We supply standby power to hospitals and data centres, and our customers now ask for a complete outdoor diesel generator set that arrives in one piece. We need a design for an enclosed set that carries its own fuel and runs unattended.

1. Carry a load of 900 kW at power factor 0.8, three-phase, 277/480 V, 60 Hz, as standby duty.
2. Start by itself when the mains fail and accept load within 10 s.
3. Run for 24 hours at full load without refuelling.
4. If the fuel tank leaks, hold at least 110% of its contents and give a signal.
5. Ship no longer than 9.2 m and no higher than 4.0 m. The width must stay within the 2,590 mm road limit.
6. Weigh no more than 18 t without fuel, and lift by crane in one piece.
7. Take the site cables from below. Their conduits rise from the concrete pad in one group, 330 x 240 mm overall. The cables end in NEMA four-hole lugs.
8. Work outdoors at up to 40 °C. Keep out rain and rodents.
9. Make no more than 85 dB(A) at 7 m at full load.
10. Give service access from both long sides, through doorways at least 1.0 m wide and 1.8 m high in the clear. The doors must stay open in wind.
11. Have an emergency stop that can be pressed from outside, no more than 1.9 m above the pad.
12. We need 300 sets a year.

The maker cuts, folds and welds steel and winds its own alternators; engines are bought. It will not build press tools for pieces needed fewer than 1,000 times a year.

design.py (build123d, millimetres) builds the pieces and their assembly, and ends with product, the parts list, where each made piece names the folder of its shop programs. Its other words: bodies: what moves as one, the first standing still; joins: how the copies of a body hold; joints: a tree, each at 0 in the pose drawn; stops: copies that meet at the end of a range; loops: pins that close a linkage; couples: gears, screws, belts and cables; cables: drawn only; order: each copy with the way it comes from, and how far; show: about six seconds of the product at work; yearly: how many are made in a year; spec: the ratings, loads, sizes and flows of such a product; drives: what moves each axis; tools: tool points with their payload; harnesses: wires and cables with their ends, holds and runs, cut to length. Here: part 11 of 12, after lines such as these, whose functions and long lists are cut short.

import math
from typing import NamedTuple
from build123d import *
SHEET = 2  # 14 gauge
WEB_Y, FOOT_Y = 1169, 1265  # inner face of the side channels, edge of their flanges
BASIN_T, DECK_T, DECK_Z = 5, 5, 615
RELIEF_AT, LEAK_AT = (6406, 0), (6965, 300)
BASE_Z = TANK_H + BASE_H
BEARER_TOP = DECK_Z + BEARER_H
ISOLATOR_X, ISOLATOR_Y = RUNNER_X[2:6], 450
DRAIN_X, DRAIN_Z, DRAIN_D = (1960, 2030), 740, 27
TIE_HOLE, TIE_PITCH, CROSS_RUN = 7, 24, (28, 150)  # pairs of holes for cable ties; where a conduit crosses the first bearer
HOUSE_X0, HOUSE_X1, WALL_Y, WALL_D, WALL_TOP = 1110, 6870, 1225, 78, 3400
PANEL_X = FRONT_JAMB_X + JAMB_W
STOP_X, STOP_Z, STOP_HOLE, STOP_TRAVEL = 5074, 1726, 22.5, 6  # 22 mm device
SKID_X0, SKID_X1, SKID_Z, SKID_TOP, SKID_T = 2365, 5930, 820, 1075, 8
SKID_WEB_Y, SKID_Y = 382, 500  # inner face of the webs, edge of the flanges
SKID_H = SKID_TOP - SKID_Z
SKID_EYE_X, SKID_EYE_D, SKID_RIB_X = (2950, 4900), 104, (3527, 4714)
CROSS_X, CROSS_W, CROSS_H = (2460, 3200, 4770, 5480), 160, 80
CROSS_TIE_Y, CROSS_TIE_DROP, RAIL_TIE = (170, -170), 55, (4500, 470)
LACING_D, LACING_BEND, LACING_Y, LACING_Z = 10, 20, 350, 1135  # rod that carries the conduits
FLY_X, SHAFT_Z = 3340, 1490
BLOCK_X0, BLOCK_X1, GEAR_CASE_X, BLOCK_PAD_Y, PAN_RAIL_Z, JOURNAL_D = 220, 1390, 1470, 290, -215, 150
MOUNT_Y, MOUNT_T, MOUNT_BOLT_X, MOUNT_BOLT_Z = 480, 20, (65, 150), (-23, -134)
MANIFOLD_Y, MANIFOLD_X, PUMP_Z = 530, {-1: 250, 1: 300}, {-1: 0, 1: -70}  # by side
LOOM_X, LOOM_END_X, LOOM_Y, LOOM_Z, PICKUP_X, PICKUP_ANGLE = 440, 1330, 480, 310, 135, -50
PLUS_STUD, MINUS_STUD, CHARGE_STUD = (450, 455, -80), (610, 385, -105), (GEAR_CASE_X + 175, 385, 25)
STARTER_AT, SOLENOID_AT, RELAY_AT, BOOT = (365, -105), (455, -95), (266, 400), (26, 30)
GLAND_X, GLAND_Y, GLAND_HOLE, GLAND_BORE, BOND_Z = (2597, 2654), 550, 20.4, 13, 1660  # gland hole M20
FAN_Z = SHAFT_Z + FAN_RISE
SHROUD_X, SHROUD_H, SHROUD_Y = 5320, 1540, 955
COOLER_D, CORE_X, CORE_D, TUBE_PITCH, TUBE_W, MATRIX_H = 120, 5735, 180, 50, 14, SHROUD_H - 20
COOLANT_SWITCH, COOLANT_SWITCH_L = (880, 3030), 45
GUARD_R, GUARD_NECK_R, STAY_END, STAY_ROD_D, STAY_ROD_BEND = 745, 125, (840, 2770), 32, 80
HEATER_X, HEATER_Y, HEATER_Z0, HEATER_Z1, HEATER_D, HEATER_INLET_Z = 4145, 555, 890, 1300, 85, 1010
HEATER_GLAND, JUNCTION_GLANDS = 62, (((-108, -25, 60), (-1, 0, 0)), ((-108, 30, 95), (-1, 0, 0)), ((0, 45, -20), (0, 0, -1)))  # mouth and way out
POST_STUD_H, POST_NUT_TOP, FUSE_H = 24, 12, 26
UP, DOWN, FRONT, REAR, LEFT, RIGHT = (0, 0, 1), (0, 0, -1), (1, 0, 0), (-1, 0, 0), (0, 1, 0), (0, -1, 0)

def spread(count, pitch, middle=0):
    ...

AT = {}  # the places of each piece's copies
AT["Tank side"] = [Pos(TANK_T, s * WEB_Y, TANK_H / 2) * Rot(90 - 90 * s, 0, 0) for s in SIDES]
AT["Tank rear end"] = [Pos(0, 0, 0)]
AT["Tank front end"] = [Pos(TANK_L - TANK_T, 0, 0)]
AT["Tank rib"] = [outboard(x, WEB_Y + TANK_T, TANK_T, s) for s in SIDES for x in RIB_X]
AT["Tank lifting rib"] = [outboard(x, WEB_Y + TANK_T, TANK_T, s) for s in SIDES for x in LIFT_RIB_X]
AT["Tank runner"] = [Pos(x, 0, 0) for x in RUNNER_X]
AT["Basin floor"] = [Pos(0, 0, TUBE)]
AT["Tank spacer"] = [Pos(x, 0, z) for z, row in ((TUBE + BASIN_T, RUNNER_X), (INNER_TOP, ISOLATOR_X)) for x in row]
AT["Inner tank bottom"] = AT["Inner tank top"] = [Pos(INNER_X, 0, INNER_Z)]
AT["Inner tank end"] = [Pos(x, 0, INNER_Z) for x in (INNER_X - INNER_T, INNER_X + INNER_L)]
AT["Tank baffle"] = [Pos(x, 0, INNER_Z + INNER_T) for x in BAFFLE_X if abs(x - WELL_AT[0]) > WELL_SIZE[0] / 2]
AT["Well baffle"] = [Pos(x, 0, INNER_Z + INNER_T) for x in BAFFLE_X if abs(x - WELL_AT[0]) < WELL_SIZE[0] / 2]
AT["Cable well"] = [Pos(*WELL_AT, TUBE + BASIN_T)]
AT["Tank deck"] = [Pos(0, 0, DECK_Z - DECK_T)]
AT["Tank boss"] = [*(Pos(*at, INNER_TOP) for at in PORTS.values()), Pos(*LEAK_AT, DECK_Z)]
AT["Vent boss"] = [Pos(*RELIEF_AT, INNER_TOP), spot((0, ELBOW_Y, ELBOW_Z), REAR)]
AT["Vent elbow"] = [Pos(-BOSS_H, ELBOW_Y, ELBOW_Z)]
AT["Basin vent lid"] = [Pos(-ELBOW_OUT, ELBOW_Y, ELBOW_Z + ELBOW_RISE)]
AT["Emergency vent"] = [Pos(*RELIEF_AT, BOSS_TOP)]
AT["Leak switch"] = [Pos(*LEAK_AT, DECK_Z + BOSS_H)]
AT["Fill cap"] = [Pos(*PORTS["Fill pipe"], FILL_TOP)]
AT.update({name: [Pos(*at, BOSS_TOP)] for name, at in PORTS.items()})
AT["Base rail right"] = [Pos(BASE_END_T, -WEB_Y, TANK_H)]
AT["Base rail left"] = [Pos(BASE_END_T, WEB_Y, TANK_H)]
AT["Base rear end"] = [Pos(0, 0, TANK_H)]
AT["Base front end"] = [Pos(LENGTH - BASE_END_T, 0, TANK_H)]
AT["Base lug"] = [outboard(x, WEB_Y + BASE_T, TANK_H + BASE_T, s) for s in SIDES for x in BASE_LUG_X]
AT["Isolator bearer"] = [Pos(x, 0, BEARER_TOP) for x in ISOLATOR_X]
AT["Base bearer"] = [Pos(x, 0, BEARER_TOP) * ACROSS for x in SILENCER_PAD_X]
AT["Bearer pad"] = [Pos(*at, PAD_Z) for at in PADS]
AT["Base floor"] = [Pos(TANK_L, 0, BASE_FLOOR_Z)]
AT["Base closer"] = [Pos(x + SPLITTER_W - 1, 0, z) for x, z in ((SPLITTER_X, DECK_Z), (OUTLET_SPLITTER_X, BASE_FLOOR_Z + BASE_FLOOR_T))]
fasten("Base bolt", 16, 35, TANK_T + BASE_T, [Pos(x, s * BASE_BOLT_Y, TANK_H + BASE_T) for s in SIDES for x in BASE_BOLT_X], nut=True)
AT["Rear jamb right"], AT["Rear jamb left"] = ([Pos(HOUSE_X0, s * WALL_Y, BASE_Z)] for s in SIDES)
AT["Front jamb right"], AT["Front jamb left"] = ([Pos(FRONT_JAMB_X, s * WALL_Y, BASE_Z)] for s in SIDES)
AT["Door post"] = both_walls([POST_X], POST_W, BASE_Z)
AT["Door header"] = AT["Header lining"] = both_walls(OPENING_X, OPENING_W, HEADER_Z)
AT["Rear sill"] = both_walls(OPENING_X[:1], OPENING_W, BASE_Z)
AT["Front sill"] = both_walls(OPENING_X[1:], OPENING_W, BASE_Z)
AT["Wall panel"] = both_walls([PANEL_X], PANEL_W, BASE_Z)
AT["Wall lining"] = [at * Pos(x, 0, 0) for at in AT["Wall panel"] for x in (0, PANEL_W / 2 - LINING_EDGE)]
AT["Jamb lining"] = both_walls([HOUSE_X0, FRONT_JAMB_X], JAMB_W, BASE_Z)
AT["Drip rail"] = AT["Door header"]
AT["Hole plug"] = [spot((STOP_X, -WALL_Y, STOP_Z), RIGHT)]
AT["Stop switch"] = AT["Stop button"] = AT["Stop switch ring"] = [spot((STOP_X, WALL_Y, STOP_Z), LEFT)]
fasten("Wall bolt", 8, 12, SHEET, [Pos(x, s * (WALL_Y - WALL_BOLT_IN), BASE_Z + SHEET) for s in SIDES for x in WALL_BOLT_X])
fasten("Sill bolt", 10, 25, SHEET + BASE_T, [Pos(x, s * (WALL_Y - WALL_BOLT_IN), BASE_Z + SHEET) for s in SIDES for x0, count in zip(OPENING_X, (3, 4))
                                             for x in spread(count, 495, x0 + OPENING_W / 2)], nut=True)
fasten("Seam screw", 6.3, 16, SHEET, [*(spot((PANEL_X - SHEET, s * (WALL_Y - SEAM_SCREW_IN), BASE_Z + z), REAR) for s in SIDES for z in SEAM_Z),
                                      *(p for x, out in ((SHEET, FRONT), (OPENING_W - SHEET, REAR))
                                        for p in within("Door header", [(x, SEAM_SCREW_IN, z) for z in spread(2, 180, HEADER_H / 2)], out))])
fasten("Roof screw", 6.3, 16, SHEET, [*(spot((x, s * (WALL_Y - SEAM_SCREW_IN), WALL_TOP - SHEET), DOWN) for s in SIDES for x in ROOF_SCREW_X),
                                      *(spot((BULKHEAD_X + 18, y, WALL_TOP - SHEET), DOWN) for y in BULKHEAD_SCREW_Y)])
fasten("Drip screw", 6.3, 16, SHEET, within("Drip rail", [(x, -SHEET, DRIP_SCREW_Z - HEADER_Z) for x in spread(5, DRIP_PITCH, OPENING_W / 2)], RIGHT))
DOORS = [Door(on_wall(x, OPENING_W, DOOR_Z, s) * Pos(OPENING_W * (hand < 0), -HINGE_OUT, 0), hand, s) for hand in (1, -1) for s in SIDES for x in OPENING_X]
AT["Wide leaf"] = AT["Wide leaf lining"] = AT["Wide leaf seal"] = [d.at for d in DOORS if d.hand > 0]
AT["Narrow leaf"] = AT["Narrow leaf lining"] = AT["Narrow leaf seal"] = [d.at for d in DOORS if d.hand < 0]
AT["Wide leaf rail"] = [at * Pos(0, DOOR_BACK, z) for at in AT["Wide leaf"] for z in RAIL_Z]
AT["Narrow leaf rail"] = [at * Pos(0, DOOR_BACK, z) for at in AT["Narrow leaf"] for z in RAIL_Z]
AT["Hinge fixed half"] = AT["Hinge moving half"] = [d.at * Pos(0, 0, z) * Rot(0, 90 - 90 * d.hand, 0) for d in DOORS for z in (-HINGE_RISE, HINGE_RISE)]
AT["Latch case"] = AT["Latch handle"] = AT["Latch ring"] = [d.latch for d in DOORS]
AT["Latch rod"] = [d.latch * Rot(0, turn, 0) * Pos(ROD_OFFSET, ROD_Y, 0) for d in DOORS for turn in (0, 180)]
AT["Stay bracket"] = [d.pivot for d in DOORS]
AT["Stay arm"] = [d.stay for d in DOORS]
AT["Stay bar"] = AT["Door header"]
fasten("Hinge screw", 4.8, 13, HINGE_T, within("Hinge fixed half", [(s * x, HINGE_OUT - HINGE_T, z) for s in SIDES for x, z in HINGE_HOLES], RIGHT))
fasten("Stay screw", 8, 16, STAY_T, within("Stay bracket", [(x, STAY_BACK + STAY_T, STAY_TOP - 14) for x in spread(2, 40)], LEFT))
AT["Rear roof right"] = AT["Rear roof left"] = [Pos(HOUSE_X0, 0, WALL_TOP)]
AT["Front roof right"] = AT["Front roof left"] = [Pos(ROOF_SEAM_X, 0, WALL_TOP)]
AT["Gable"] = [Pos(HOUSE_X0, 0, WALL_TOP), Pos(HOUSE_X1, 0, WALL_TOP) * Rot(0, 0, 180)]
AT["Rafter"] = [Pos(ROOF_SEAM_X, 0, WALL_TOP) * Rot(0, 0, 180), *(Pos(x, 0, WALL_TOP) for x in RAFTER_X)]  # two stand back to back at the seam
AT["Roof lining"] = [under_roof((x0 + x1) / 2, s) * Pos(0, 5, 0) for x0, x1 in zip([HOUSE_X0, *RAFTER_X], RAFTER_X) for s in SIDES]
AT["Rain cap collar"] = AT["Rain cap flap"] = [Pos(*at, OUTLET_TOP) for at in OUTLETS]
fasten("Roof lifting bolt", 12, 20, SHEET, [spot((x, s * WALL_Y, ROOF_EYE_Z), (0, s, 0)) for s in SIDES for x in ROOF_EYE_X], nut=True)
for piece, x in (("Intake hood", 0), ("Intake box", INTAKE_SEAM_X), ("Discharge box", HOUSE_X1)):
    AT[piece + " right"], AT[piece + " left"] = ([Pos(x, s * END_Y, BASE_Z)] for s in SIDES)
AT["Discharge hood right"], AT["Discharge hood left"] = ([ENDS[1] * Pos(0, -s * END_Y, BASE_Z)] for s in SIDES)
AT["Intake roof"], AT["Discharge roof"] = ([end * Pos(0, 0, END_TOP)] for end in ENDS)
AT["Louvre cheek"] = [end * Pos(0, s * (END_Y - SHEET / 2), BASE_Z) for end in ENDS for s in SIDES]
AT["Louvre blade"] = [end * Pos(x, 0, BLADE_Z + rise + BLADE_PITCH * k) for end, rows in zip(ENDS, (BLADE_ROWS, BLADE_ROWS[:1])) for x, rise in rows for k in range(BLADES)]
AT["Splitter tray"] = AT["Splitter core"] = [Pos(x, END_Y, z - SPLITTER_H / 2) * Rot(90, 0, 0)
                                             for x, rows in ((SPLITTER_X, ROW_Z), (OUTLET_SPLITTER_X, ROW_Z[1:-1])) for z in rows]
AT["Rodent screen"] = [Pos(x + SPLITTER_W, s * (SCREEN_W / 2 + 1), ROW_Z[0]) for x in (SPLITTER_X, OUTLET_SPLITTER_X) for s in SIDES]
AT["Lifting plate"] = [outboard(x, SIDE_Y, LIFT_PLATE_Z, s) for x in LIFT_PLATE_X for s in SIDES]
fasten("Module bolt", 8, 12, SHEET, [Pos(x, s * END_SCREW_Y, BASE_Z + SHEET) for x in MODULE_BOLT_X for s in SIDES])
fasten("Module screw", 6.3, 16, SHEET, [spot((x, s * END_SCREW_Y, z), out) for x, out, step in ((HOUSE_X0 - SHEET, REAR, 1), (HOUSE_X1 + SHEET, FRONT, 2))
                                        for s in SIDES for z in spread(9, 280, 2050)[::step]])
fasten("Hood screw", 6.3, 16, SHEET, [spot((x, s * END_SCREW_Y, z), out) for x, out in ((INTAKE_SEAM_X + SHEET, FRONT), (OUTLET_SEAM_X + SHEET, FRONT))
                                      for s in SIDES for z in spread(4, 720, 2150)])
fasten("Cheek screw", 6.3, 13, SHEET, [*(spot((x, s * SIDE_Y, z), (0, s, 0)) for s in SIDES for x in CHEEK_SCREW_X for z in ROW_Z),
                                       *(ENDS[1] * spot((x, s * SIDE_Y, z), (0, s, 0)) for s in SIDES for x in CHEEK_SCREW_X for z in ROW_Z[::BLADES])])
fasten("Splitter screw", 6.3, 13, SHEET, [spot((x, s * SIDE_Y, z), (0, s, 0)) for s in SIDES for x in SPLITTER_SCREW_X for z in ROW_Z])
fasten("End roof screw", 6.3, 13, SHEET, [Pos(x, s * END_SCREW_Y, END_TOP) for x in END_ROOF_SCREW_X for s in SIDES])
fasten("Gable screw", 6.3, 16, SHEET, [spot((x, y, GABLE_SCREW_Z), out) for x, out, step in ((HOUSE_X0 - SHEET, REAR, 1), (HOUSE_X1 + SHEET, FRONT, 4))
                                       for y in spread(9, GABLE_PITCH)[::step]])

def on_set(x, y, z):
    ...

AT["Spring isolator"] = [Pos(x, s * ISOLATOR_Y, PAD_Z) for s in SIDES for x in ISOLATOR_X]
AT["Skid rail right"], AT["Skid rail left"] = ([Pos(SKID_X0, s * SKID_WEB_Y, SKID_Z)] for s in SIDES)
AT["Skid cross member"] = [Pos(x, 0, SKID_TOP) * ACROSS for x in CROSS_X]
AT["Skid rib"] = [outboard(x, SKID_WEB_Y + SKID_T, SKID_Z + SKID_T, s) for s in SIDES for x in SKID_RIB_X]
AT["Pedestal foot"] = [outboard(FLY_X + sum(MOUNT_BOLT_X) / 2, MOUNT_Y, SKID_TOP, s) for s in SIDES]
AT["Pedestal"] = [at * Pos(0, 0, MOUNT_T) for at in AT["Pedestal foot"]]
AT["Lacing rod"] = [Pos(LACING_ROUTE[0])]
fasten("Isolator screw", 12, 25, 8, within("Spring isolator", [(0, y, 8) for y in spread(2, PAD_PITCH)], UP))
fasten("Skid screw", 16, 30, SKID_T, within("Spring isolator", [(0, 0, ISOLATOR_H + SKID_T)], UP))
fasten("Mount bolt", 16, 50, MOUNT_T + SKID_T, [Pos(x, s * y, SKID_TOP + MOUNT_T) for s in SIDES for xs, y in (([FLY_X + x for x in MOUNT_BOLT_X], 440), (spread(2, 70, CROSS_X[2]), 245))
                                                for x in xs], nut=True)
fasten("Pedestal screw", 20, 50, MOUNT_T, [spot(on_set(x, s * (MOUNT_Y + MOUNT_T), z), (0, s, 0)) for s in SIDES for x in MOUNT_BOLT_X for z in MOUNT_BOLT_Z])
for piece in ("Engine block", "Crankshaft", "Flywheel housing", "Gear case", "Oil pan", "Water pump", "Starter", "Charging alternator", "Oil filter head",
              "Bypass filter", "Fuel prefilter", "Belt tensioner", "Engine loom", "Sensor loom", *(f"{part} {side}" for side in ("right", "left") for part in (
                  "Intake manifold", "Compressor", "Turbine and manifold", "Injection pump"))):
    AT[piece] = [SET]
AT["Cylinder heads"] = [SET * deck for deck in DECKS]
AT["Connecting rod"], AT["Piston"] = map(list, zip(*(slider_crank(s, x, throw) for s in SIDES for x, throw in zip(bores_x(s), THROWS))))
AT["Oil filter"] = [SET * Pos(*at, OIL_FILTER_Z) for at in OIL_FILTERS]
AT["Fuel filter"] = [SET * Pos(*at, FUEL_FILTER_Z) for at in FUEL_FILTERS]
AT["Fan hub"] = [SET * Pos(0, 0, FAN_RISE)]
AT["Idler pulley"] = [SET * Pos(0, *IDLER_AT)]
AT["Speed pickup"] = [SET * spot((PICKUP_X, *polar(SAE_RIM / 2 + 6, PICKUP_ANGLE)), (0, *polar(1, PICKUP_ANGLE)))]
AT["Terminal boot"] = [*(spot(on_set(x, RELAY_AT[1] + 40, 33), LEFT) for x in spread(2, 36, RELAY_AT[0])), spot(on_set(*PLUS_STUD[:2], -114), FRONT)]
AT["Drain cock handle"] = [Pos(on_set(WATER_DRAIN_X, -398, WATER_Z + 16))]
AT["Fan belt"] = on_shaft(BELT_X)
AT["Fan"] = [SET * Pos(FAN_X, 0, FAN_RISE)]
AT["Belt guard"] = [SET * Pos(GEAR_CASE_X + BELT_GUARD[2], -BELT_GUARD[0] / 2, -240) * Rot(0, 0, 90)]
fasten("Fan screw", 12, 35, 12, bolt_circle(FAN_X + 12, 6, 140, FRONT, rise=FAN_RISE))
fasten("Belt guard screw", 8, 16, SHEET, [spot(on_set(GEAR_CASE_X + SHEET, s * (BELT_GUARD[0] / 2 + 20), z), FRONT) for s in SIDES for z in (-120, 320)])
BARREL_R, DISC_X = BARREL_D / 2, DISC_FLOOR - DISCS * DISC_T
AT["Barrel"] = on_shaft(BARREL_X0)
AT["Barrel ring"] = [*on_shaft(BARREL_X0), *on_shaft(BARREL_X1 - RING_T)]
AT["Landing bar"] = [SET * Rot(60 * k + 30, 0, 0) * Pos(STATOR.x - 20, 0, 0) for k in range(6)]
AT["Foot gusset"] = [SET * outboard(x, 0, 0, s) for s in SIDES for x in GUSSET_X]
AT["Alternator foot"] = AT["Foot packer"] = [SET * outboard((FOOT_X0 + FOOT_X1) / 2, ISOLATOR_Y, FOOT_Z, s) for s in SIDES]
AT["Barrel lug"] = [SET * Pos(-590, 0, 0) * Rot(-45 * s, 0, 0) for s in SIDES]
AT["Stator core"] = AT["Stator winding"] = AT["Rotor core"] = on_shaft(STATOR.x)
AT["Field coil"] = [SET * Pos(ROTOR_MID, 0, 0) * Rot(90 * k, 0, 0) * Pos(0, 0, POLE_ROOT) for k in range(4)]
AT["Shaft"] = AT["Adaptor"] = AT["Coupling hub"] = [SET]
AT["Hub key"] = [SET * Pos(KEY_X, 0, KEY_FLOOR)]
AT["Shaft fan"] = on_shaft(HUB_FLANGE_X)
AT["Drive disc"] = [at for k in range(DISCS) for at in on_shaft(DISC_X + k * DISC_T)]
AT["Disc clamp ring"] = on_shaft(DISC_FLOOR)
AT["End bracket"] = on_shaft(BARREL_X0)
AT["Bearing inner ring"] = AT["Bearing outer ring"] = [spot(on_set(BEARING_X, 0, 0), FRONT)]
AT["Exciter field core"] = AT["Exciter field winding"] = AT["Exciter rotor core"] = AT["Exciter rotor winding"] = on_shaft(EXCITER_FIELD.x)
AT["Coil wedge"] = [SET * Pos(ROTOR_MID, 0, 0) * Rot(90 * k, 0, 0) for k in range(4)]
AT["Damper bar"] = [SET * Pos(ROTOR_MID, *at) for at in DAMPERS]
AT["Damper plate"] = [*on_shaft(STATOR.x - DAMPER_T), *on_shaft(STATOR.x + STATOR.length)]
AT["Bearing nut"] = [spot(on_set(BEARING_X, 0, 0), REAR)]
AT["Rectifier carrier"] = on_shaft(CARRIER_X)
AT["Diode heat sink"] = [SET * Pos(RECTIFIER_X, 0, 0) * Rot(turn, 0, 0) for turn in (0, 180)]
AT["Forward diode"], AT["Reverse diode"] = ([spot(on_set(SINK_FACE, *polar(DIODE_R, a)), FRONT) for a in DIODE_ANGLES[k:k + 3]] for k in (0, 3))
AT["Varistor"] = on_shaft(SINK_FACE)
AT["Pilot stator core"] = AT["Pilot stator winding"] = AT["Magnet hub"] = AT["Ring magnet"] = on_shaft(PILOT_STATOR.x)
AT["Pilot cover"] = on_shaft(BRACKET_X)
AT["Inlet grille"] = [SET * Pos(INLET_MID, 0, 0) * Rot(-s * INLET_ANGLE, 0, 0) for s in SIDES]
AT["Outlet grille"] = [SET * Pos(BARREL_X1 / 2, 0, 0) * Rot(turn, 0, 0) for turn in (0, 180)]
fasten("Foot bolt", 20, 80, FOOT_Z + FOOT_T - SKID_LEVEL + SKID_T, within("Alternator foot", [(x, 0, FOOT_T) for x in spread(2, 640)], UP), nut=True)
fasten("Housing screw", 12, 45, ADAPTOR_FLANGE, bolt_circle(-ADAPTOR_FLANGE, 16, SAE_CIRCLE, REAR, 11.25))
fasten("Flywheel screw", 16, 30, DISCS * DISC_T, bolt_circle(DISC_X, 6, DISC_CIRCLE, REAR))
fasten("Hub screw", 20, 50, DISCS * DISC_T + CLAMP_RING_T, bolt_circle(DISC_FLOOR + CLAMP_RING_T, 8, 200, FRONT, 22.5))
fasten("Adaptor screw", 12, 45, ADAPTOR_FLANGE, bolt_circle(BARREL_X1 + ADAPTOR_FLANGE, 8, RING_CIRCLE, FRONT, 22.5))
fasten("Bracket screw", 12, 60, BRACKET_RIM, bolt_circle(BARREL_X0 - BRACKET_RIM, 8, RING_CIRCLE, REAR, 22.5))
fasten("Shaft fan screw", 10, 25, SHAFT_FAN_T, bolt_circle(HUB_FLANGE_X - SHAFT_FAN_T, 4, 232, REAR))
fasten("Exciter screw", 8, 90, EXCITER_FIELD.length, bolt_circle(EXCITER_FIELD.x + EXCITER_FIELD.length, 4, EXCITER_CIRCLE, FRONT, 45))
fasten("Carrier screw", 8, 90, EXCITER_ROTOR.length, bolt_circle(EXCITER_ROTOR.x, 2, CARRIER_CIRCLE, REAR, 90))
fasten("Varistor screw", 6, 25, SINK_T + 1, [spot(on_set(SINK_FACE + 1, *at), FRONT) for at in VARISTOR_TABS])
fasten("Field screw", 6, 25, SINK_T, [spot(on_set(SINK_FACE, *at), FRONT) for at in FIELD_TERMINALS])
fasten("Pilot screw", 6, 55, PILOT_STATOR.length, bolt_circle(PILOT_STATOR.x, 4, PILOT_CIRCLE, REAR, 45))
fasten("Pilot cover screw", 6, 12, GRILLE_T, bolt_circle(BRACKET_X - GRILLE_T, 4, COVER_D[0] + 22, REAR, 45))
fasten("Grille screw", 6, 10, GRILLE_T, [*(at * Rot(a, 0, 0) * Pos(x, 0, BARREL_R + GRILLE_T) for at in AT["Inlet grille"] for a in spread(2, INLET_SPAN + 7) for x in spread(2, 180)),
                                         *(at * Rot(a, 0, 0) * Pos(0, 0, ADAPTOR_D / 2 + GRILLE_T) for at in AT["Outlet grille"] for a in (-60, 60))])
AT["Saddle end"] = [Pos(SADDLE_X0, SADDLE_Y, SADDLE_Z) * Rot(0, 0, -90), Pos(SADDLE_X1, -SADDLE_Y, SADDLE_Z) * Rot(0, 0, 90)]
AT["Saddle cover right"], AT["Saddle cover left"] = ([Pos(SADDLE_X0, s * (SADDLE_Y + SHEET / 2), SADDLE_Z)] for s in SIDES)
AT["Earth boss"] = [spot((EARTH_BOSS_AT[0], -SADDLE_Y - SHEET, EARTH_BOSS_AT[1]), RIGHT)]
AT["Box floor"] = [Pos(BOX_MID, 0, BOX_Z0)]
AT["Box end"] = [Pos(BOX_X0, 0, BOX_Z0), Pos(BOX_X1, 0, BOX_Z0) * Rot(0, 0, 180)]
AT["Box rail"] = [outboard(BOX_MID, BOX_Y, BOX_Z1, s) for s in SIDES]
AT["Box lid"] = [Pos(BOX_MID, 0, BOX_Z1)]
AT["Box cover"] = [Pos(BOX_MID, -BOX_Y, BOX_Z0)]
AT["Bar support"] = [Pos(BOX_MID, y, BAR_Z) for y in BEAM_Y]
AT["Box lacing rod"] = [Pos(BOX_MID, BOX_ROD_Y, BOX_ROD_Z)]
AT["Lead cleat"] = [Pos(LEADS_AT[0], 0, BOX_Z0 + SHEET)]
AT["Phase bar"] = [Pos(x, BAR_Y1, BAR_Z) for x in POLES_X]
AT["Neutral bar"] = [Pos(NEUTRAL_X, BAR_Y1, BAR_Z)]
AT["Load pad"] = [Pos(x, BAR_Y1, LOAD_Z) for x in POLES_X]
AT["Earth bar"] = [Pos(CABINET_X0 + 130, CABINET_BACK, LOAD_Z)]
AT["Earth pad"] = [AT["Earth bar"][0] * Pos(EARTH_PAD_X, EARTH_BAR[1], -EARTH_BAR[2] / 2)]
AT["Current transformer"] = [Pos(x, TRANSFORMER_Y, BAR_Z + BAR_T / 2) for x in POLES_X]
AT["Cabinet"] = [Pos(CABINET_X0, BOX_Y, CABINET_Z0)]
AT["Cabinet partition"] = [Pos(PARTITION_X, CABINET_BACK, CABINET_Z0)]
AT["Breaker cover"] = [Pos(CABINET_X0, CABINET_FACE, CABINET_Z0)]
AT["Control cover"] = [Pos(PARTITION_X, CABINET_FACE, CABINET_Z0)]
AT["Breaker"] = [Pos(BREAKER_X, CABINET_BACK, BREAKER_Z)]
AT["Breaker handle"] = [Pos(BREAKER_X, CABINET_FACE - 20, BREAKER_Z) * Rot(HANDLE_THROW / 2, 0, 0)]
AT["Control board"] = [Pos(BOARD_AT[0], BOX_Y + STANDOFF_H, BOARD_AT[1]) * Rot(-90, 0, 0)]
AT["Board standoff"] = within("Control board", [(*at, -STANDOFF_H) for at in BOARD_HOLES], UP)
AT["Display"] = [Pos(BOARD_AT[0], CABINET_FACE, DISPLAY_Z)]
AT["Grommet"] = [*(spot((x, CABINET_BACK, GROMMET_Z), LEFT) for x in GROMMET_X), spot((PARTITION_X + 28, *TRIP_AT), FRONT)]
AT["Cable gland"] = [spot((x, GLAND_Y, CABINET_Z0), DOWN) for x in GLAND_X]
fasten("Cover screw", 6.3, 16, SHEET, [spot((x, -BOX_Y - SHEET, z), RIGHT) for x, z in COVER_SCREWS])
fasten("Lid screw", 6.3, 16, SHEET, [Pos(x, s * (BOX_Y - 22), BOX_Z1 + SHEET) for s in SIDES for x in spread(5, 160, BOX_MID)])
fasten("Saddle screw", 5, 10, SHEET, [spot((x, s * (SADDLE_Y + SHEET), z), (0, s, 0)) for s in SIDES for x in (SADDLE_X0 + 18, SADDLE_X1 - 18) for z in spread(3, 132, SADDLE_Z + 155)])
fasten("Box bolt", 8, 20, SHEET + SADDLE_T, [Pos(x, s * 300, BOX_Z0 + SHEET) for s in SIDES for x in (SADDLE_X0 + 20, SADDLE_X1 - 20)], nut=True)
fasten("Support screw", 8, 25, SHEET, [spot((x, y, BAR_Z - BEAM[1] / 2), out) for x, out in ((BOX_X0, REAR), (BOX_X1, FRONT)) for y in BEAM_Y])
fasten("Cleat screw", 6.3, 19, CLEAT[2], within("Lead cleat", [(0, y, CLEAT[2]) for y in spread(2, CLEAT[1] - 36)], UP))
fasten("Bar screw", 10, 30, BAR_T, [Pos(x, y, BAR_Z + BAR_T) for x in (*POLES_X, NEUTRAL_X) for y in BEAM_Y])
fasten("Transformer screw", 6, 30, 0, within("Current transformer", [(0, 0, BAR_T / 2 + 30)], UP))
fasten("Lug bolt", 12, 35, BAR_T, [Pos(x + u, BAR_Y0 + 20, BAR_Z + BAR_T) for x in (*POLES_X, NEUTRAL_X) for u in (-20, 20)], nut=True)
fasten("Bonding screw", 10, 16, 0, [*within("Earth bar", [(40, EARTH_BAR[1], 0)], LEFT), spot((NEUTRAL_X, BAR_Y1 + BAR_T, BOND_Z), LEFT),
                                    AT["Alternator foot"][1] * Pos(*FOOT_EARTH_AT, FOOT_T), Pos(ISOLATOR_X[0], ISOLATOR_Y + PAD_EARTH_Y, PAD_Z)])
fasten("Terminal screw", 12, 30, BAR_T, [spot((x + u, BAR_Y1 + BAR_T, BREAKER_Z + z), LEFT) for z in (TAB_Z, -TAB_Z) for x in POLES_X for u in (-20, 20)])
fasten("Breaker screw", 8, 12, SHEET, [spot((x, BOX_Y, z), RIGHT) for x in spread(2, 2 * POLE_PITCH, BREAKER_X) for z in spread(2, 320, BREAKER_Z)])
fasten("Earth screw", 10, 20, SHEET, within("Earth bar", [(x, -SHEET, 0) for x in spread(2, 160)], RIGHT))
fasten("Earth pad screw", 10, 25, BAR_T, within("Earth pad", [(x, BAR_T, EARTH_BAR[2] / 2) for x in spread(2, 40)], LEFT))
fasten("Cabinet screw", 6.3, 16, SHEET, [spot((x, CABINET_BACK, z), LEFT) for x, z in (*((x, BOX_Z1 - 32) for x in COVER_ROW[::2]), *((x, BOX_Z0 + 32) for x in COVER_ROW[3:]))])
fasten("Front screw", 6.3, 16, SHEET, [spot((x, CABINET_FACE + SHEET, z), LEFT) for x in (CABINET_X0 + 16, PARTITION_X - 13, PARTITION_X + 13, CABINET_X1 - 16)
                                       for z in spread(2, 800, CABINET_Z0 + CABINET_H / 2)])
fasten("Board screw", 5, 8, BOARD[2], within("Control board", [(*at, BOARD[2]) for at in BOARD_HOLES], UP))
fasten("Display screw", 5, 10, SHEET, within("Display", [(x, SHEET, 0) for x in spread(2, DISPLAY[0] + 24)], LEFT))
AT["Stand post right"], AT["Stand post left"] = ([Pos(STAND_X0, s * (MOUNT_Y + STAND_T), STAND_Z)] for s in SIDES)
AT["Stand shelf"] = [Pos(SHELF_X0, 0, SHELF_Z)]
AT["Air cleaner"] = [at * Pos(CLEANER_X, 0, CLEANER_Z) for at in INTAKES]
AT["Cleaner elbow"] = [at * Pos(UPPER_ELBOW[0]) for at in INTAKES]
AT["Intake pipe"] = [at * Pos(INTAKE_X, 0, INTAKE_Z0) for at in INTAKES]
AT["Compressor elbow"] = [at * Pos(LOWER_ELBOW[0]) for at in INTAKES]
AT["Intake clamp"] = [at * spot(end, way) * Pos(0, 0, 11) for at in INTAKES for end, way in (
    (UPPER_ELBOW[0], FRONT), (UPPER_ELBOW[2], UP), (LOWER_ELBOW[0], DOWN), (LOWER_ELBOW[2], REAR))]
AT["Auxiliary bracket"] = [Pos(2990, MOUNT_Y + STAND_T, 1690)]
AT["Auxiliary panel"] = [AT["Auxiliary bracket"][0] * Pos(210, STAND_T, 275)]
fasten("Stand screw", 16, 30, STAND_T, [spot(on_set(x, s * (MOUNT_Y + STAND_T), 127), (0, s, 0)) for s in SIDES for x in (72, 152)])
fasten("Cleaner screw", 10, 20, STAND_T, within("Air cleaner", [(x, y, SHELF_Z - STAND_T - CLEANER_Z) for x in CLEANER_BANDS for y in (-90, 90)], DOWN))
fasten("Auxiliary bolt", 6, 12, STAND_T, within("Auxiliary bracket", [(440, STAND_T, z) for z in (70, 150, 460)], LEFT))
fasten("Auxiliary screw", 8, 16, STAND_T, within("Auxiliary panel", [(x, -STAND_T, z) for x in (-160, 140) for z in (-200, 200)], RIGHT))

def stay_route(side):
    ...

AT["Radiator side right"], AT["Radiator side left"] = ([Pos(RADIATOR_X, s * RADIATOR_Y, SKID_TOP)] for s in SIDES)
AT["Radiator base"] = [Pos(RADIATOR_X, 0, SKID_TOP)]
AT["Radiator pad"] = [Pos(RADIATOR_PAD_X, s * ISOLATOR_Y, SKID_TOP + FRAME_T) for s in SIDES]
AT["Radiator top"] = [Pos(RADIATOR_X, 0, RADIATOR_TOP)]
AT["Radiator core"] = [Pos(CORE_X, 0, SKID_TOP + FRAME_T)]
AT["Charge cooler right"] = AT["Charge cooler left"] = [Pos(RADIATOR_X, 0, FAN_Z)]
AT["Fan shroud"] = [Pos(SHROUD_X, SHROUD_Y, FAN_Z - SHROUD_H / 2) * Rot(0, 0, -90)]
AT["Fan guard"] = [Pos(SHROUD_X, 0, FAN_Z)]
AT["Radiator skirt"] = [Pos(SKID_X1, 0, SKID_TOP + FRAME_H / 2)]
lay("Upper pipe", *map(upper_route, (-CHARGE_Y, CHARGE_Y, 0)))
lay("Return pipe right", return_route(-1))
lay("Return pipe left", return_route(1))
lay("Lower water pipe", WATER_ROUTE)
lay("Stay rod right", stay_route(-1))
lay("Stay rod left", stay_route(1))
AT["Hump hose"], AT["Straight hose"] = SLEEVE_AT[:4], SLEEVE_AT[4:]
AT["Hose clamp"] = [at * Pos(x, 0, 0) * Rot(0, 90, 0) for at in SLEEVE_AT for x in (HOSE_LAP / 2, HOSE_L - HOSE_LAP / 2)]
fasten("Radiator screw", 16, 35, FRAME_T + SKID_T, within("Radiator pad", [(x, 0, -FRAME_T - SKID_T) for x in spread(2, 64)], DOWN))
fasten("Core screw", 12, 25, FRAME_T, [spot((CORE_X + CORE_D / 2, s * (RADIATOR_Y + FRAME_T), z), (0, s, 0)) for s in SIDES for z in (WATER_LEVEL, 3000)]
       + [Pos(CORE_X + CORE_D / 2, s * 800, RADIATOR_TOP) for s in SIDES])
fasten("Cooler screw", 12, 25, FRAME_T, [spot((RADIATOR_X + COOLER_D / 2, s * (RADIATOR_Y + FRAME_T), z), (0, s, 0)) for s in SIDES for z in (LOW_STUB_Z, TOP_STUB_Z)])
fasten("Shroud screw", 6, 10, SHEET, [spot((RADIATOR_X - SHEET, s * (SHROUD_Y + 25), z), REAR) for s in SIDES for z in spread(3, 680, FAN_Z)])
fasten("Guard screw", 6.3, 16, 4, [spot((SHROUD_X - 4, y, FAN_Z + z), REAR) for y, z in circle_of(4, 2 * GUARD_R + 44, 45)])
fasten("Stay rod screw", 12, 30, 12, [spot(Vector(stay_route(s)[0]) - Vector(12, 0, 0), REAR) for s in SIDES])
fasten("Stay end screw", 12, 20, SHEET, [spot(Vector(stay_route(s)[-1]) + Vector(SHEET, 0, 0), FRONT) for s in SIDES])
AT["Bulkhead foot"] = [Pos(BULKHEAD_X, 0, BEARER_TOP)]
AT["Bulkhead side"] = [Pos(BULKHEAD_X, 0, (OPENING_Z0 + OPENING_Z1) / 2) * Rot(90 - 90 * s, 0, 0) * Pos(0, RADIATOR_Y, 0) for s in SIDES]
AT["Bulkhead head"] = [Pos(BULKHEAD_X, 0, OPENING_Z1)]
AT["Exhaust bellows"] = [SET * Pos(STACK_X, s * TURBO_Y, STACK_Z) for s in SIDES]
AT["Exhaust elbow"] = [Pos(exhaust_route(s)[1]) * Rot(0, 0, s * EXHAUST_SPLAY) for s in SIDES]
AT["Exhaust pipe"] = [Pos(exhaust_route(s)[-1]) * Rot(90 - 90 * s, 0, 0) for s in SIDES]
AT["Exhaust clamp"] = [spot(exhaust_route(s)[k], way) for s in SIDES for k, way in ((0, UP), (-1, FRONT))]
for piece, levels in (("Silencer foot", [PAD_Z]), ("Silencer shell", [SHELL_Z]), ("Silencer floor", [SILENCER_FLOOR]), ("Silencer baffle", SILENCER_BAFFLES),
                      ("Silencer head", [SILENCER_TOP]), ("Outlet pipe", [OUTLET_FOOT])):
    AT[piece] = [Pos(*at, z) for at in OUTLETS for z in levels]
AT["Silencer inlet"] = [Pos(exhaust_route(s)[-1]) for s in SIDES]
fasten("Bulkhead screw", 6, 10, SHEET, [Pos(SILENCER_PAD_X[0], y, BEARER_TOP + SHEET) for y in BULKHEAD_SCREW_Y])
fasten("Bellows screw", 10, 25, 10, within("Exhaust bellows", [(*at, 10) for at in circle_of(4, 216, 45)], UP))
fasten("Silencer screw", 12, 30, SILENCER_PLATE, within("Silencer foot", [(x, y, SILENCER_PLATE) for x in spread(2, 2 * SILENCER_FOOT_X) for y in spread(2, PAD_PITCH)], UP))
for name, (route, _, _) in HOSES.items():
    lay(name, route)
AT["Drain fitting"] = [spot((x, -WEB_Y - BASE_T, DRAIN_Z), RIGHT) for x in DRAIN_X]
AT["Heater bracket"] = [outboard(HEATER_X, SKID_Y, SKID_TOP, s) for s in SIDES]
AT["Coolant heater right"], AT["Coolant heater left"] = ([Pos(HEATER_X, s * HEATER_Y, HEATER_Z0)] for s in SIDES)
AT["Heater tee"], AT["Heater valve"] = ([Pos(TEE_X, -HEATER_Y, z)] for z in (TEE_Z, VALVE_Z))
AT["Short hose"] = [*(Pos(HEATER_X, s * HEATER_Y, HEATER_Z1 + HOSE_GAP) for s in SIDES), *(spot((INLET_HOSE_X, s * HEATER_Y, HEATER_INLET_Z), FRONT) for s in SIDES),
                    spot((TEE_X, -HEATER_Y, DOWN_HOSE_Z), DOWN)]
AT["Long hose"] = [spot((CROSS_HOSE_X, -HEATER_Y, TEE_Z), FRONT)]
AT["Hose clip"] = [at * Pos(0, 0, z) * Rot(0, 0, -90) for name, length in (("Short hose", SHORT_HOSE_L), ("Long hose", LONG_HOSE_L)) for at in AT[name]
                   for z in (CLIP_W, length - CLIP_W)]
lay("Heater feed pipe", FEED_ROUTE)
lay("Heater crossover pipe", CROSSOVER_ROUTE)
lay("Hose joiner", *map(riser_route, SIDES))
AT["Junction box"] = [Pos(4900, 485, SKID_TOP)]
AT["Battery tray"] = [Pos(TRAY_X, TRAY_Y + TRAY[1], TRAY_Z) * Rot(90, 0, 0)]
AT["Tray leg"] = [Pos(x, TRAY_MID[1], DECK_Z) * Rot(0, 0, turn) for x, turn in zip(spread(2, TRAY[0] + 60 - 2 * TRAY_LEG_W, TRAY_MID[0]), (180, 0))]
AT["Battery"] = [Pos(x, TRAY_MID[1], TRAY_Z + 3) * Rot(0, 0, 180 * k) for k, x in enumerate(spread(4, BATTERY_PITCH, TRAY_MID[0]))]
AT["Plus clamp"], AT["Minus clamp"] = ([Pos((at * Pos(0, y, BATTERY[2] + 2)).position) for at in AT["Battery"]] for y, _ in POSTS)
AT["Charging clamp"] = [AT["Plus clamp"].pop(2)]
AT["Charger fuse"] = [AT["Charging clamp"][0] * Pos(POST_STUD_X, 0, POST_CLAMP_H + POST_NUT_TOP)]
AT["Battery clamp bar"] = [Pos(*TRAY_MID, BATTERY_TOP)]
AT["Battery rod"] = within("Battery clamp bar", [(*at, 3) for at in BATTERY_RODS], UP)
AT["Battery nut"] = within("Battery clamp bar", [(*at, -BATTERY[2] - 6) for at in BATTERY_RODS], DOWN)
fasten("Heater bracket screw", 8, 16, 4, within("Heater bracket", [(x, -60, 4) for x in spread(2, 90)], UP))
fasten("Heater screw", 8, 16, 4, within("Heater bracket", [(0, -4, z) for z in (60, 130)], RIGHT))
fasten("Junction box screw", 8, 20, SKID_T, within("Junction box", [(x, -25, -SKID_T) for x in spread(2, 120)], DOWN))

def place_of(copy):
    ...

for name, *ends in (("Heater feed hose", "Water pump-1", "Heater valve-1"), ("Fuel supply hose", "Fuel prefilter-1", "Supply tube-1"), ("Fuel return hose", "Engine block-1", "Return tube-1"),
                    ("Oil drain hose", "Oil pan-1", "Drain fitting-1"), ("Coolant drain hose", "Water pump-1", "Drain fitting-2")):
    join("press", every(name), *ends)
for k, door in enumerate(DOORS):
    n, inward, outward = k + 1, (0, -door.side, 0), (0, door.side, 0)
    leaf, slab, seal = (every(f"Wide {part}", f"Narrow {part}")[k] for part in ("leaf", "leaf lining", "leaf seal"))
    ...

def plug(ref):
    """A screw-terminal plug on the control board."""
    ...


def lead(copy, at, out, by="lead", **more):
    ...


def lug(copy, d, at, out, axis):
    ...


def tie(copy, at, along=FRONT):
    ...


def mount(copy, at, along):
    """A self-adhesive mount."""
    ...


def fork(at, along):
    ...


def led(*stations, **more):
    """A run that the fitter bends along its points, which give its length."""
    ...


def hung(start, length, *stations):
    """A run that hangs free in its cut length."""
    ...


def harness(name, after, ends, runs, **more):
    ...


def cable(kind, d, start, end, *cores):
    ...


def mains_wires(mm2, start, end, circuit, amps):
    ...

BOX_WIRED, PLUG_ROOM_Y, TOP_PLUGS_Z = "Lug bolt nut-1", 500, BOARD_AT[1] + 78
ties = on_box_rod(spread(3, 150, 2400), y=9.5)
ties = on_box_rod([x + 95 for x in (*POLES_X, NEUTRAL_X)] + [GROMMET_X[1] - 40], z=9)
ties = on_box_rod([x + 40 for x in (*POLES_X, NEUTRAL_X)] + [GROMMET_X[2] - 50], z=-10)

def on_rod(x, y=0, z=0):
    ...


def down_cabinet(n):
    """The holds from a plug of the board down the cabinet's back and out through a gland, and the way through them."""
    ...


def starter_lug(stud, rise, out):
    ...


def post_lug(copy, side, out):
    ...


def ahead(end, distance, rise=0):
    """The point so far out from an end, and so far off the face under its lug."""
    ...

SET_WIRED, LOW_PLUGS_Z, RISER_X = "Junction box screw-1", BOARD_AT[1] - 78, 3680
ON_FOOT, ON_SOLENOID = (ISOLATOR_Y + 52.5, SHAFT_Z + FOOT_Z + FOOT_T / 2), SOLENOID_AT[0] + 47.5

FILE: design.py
PICKUP_TIP = AT["Speed pickup"][0] * Pos(0, 0, 35)
ends = {"board": plug("J5"), "loom": lead("Engine loom-1", on_set(LOOM_X, LOOM_Y, LOOM_Z), REAR, "M23 9"), "plus": starter_lug(PLUS_STUD, 8, UP), "minus": starter_lug(MINUS_STUD, 6, UP),
        "relay": lead("Starter-1", on_set(RELAY_AT[0], RELAY_AT[1] + 38, 70), LEFT, row=UP), "pickup": lead("Speed pickup-1", PICKUP_TIP.position, PICKUP_TIP.z_axis.direction)}
holds, way = down_cabinet(1)
harness("Engine control", BOX_WIRED, ends,
        [led(*way, (GLAND_X[0], GLAND_Y, 1330), (GLAND_X[0], *ON_FOOT), "foot 1", "foot 2", (3150, *ON_FOOT), (3190, LACING_Y, LACING_Z + 12), "rear", "pickup tie", "front",
             (RISER_X, LACING_Y, LACING_Z + 12), (RISER_X, ON_SOLENOID, 1230), "solenoid", (RISER_X, ON_SOLENOID, 1450), "fork", cover="braid"),
         led("fork", (RISER_X, LOOM_Y, 1700), ahead(ends["loom"], 160, -60), ahead(ends["loom"], 140), "loom"),
         led("pickup", ahead(ends["pickup"], 50), (3455, LACING_Y - 6, LACING_Z + 18), "pickup tie"),
         led("relay", ahead(ends["relay"], 50), (RISER_X - 5, LOOM_Y + 5, 1570), "fork"),
         led("plus", ahead(ends["plus"], 100), (RISER_X + 10, LOOM_Y, 1570), "fork"),
         led("minus", ahead(ends["minus"], 90), (RISER_X + 15, LOOM_Y - 10, 1590), "fork")],
        holds={**holds, "rear": on_rod(3260, z=12), "pickup tie": on_rod(3340, z=12), "front": on_rod(3590, z=12), "fork": fork((RISER_X, LOOM_Y, 1640), UP),
               **{f"foot {n}": mount("Alternator foot-2", (x, *ON_FOOT), FRONT) for n, x in enumerate((2680, 3040), 1)},
               "solenoid": mount("Starter-1", (RISER_X, ON_SOLENOID, SHAFT_Z + SOLENOID_AT[1]), UP)},
        wires=[["B+", "plus.1", "loom.1", "2.5 mm2 white", 12], ["GND", "minus.1", "loom.2", "2.5 mm2 white", 12],
               ["BATT", "loom.3", "board.1", "1.5 mm2 white", 5], ["GND", "loom.4", "board.2", "1.5 mm2 white", 5], ["RUN", "board.3", "loom.5", "1.5 mm2 white", 1],
               ["START", "board.4", "relay.1", "1.5 mm2 white", 1.5], ["GND", "relay.2", "loom.6", "1.5 mm2 white", 1.5]],
        cables=[cable("2x0.5 screened cable", 5.5, "board", "loom", ("CANH", 5, 7, "yellow", 0.05), ("CANL", 6, 8, "green", 0.05)),
                cable("2x0.5 screened cable", 5.5, "board", "pickup", ("PICKUP", 7, 1, "white", 0.01), ("GND", 8, 2, "black", 0.01))])

_, STAY_FOOT, STAY_KNEE, _ = map(Vector, stay_route(1))
STAY_WAY = (STAY_FOOT - STAY_KNEE).normalized()
ON_STAY = STAY_KNEE + STAY_WAY.cross(Vector(UP)).normalized() * (STAY_ROD_D / 2 + 3.5)
ends = {"switch": lead("Radiator core-1", (CORE_X - COOLANT_SWITCH_L, *COOLANT_SWITCH), REAR), "loom": lead("Engine loom-1", on_set(LOOM_END_X, LOOM_Y, LOOM_Z), FRONT)}
ties = {f"tie {n}": tie("Stay rod left-1", ON_STAY + STAY_WAY * s, STAY_WAY) for n, s in enumerate(spread(3, 255, 345), 1)}
ON_SHROUD, ON_MANIFOLD = (STAY_END[0] + 40, FAN_Z + SHROUD_H / 2 + 4), (FLY_X + BLOCK_X1 - 6, MANIFOLD_Y - 30)
harness("Coolant level", "Shroud screw-1", ends,
        [led("switch", ahead(ends["switch"], 130), (5530, *ON_SHROUD), "shroud", (SHROUD_X - 75, *ON_SHROUD), ON_STAY, *ties,
             (4770, 590, 2300), (ON_MANIFOLD[0], 560, 2220), (*ON_MANIFOLD, 2170), "manifold", (*ON_MANIFOLD, 1850), ahead(ends["loom"], 45), "loom")],
        holds={"shroud": mount("Fan shroud-1", (5460, *ON_SHROUD), REAR), **ties, "manifold": mount("Intake manifold left-1", (*ON_MANIFOLD, 2110), DOWN)},
        cables=[cable("2x0.75 cable", 5.7, "switch", "loom", ("COOLANT LOW", 1, 1, "white", 0.01), ("GND", 2, 2, "black", 0.01))])

CHARGE_AMPS, ON_CASE, ON_STARTER = 35, FLY_X + GEAR_CASE_X + 5, STARTER_AT[0] + 69
ends = {"output": lug("Charging alternator-1", 8, on_set(*CHARGE_STUD), DOWN, FRONT), "plus": starter_lug(PLUS_STUD, 5, (0, 0.8, 0.6))}
harness("Charging lead", SET_WIRED, ends,
        [led("output", ahead(ends["output"], 90), (ON_CASE, LACING_Y, 1400), "case", (ON_CASE, LACING_Y, LACING_Z + 10), "front", "middle", "rear", (3880, LACING_Y, LACING_Z + 10),
             (3880, ON_STARTER, 1290), "starter", (3880, ON_STARTER, 1440), (3850, 530, 1480), ahead(ends["plus"], 80), "plus", cover="braid")],
        holds={"case": mount("Gear case-1", (ON_CASE, LACING_Y, 1330), DOWN), "starter": mount("Starter-1", (3880, ON_STARTER, SHAFT_Z + STARTER_AT[1]), UP),
               **{word: on_rod(x, z=10) for word, x in (("front", 4700), ("middle", 4320), ("rear", 3940))}},
        wires=[["B+", "output.1", "plus.1", "10 mm2 flex red", CHARGE_AMPS]])

BATTERY_WIRED, STARTER_CABLE, LINK_CABLE = "Battery nut-2", "120 mm2 flex black", "70 mm2 flex black"  # listed at the steady current: cranking draws 900 A for 15 s
ends = {"post": post_lug("Plus clamp-1", -1, REAR), "stud": starter_lug(PLUS_STUD, 0, (0, 0.96, -0.28))}
harness("Battery plus", BATTERY_WIRED, ends, [hung("post", 800, ahead(ends["post"], 90, 9), (3830, 660, 1045), ahead(ends["stud"], 150, 9), "stud")],
        wires=[["B+", "post.1", "stud.1", STARTER_CABLE, CHARGE_AMPS]])
ends = {"post": post_lug("Minus clamp-2", -1, (-0.8, -0.6, 0)), "stud": starter_lug(MINUS_STUD, 0, LEFT)}
harness("Battery minus", BATTERY_WIRED, ends, [led("post", ahead(ends["post"], 90, 9), (4250, 640, 1100), (3980, 650, 1120), ahead(ends["stud"], 150, 9), "stud")],
        wires=[["GND", "post.1", "stud.1", STARTER_CABLE, CHARGE_AMPS]])
for name, net, start, end, out in (("Series link 1", "MIDDLE 1", "Minus clamp-1", "Plus clamp-2", None), ("Series link 2", "MIDDLE 2", "Minus clamp-3", "Plus clamp-3", None),
                                   ("Plus link", "B+", "Plus clamp-1", "Charging clamp-1", LEFT), ("Minus link", "GND", "Minus clamp-2", "Minus clamp-4", RIGHT)):  # two strings
    ends = {"a": post_lug(start, 1, out or FRONT), "b": post_lug(end, -1, out or REAR)}
    harness(name, BATTERY_WIRED, ends, [led("a", *(ahead(e, 78, 7) for e in ends.values() if out), "b")], wires=[[net, "a.1", "b.1", LINK_CABLE, CHARGE_AMPS]])

# ---------------------------------------------------------------- auxiliary supply: 240 V from the site to the charger and the heaters

PANEL_FLOOR, PANEL_Y, CHARGER_X, SUPPLY_X = AT["Auxiliary panel"][0].position.Z - 245, 545, 3120, 3280
ON_BARREL, ON_PEDESTAL = BARREL_R + 5, (AT["Pedestal"][1].position.X - 81, MOUNT_Y + MOUNT_T / 2)
ends = {"charger": lead("Auxiliary panel-1", (CHARGER_X, PANEL_Y, PANEL_FLOOR), DOWN),
        "plus": {**lug("Charger fuse-1", 6, AT["Charger fuse"][0].position + (0, 0, FUSE_H), RIGHT, UP), "after": BATTERY_WIRED},
        "minus": {**post_lug("Minus clamp-4", 1, RIGHT), "after": BATTERY_WIRED}}
ties = {f"tie {n}": on_rod(x, y=-9) for n, x in enumerate(spread(5, 340, 3940), 1)}
harness("Battery charger", "@auxiliary panel", ends,
        [led("charger", ahead(ends["charger"], 70), (CHARGER_X, ON_BARREL, 1570), "barrel", (CHARGER_X, ON_BARREL, 1300), (3150, LACING_Y - 30, 1190), (3220, LACING_Y - 10, LACING_Z), *ties,
             (4660, LACING_Y - 20, LACING_Z), (4680, LACING_Y - 20, 1095), (4680, 560, 1095), "fork", cover="braid"),
         led("fork", (4675, 620, 1095), ahead(ends["plus"], 45, 3), "plus"), led("fork", (4680, 615, 1095), ahead(ends["minus"], 60, 30), ahead(ends["minus"], 35, 3), "minus")],
        holds={"barrel": mount("Barrel-1", (CHARGER_X, ON_BARREL, SHAFT_Z), DOWN), **ties, "fork": fork((4680, 590, 1095), LEFT)},
        wires=[["B+", "charger.1", "plus.1", "2.5 mm2 red", 10], ["GND", "charger.2", "minus.1", "2.5 mm2 black", 10]])

HEATER_AMPS, JUNCTION, EYE_Z = 21, AT["Junction box"][0].position, SKID_Z + SKID_H / 2
INLETS = [lead("Junction box-1", JUNCTION + at, out) for at, out in JUNCTION_GLANDS]
harness("Heater supply", "@auxiliary panel", {"panel": lead("Auxiliary panel-1", (SUPPLY_X, PANEL_Y, PANEL_FLOOR), DOWN), "box": INLETS[0]},
        [led("panel", (SUPPLY_X, PANEL_Y, 1420), (*ON_PEDESTAL, 1300), "pedestal", (*ON_PEDESTAL, 1190), (ON_PEDESTAL[0], 385, 1150), (3520, 385, LACING_Z - 5), "rear", "middle", "front",
             (4530, LACING_Y + 16, LACING_Z), ahead(INLETS[0], 90), "box", cover="grey conduit 16")],
        holds={"pedestal": mount("Pedestal-2", (*ON_PEDESTAL, 1250), DOWN), **{word: on_rod(x, y=16) for word, x in (("rear", 3760), ("middle", 4100), ("front", 4440))}},
        wires=mains_wires(16, "panel", "box", "HEATERS", 2 * HEATER_AMPS))
UNDER_X, UNDER_Z = CROSS_X[2] + CROSS_W / 2 + 9.2, SKID_TOP - CROSS_TIE_DROP
ties = {f"tie {n}": tie("Skid cross member-3", (UNDER_X, y, UNDER_Z), RIGHT) for n, y in enumerate(CROSS_TIE_Y, 1)}
left_eye, right_eye = ([(SKID_EYE_X[1], s * 530, EYE_Z), (SKID_EYE_X[1], s * 350, EYE_Z), (UNDER_X, s * 230, UNDER_Z)] for s in (1, -1))
TIE_X, TIE_Y = RAIL_TIE
OVER_FLANGE, UNDER_FLANGE = SKID_TOP + 9.2, SKID_TOP - SKID_T - 9.2
for s, word, inlet, z, holds, points in (
        (1, "left", INLETS[1], OVER_FLANGE, {}, [ahead(INLETS[1], 45), (TIE_X + 170, TIE_Y, OVER_FLANGE), "rail", (TIE_X - 60, TIE_Y, OVER_FLANGE), (4335, 530, OVER_FLANGE + 5),
                                                 (4335, 530, HEATER_Z0 + 25)]),
        (-1, "right", INLETS[2], UNDER_FLANGE, ties, [*left_eye, *ties, *right_eye[::-1], (SKID_RIB_X[1] - 30, -SKID_Y - 20, UNDER_FLANGE - 20),
                                                      (TIE_X + 70, -TIE_Y, UNDER_FLANGE), "rail", (TIE_X - 60, -TIE_Y, UNDER_FLANGE)])):
    end = lead(f"Coolant heater {word}-1", (HEATER_X + HEATER_GLAND, s * HEATER_Y, HEATER_Z0 + 25), FRONT)
    harness(f"Heater {word}", SET_WIRED, {"box": inlet, "heater": end}, [led("box", *points, ahead(end, 35), "heater", cover="grey conduit 13")],
            holds={**holds, "rail": tie(f"Skid rail {word}-1", (TIE_X, s * TIE_Y, z), REAR)}, wires=mains_wires(6, "box", "heater", f"HEATER {word.upper()}", HEATER_AMPS))

# ---------------------------------------------------------------- stop button and tank switches

ON_DECK, ON_BEARER, ON_WEB, ACROSS_X, SWITCH_H = DECK_Z + 6.5, BEARER_TOP + 6.5, (WEB_Y - 6.5, DRAIN_Z), ISOLATOR_X[0] + CROSS_RUN[0], 55
DROP, ON_JAMB, WALL_ROOM_Y = (2720, 680), (PANEL_X - SHEET - 5.5, WALL_Y - WALL_D + 11), WALL_Y - WALL_D - 25
ends = {"board": plug("J6"), "stop": lead("Stop switch-1", (STOP_X, WALL_Y - 48, STOP_Z), RIGHT, "screw", row=FRONT, pitch=8, after="Stop switch ring-1"),
        **{word: lead(copy, place_of(copy).position + (0, 0, SWITCH_H), UP) for word, copy in (("level", "Level switch-1"), ("leak", "Leak switch-1"))}}
holds, way = down_cabinet(2)
web = {f"web {n}": mount("Base rail left-1", (x, *ON_WEB), FRONT) for n, x in enumerate(spread(12, 330, 5000), 1)}
jamb = {f"jamb {n}": {**mount("Front jamb left-1", (*ON_JAMB, z), UP), "after": "Stop switch ring-1"} for n, z in enumerate(spread(3, 320, 1300), 1)}
holds.update({"fork": fork((*DROP, 930), DOWN), "across": mount("Isolator bearer-1", (ACROSS_X, CROSS_RUN[1], ON_BEARER), RIGHT), **web, **jamb})


def over_deck(start, end, count):
    """A straight way over the tank's deck, held by so many mounts."""
    start, end = Vector(*start, ON_DECK), Vector(*end, ON_DECK)
    mounts = {f"deck {len(holds) + k}": mount("Tank deck-1", start + (end - start) * ((k + 0.5) / count), end - start) for k in range(count)}
    holds.update(mounts)
    return start, *mounts, end


harness("Stop button and tank", "Drain fitting-1", ends,
        [led(*way, (GLAND_X[1], GLAND_Y, 1330), (*DROP, 1150), "fork", (*DROP, 800), *over_deck((2750, 740), (2950, 1050), 2), (3050, *ON_WEB), *list(web)[:7], cover="conduit 9"),
         led("fork", *over_deck(DROP, (DROP[0], 520), 1), (DROP[0], 330, ON_BEARER), (ACROSS_X, 250, ON_BEARER), "across", (ACROSS_X, 90, ON_BEARER), (2700, 10, ON_BEARER),
             *over_deck((2750, -70), (3110, -790), 2), (3140, -830, 780), ahead(ends["level"], 75), "level", cover="conduit 7"),
         led("web 7", (ON_JAMB[0] - 60, *ON_WEB), *((ON_JAMB[0], WALL_ROOM_Y, BASE_Z + z) for z in (-70, 20)), (*ON_JAMB, BASE_Z + 80), *jamb, (*ON_JAMB, STOP_Z),
             (STOP_X, WALL_ROOM_Y, STOP_Z), "stop", cover="conduit 7"),
         led(*list(web)[6:], (LEAK_AT[0], *ON_WEB), *over_deck((LEAK_AT[0], 1050), (LEAK_AT[0], 470), 3), (LEAK_AT[0], 400, 810), ahead(ends["leak"], 75), "leak", cover="conduit 7")],
        holds=holds,
        wires=[[net, f"board.{n}", to, wire, amps] for n, (net, to, wire, amps) in enumerate((
            ("+24V", "stop.1", "1.5 mm2 red", 2.5), ("ARMED", "stop.2", "1.5 mm2 white", 2.5),
            ("LOW", "level.1", "0.75 mm2 yellow", 0.01), ("HIGH", "level.2", "0.75 mm2 brown", 0.01), ("GND", "level.3", "0.75 mm2 black", 0.01),
            ("LEAK", "leak.1", "0.75 mm2 blue", 0.01), ("GND", "leak.2", "0.75 mm2 black", 0.01)), 1)])

# ================================================================ product

NEAR_DOORS = [n for n, door in enumerate(DOORS, 1) if door.side < 0]
RATED_TORQUE = 5900
RAIN_CAPS = ("rain cap 1", "rain cap 2")

product = {
    "name": "Enclosed diesel generator set, 1000 kW",
    "yearly": 300,
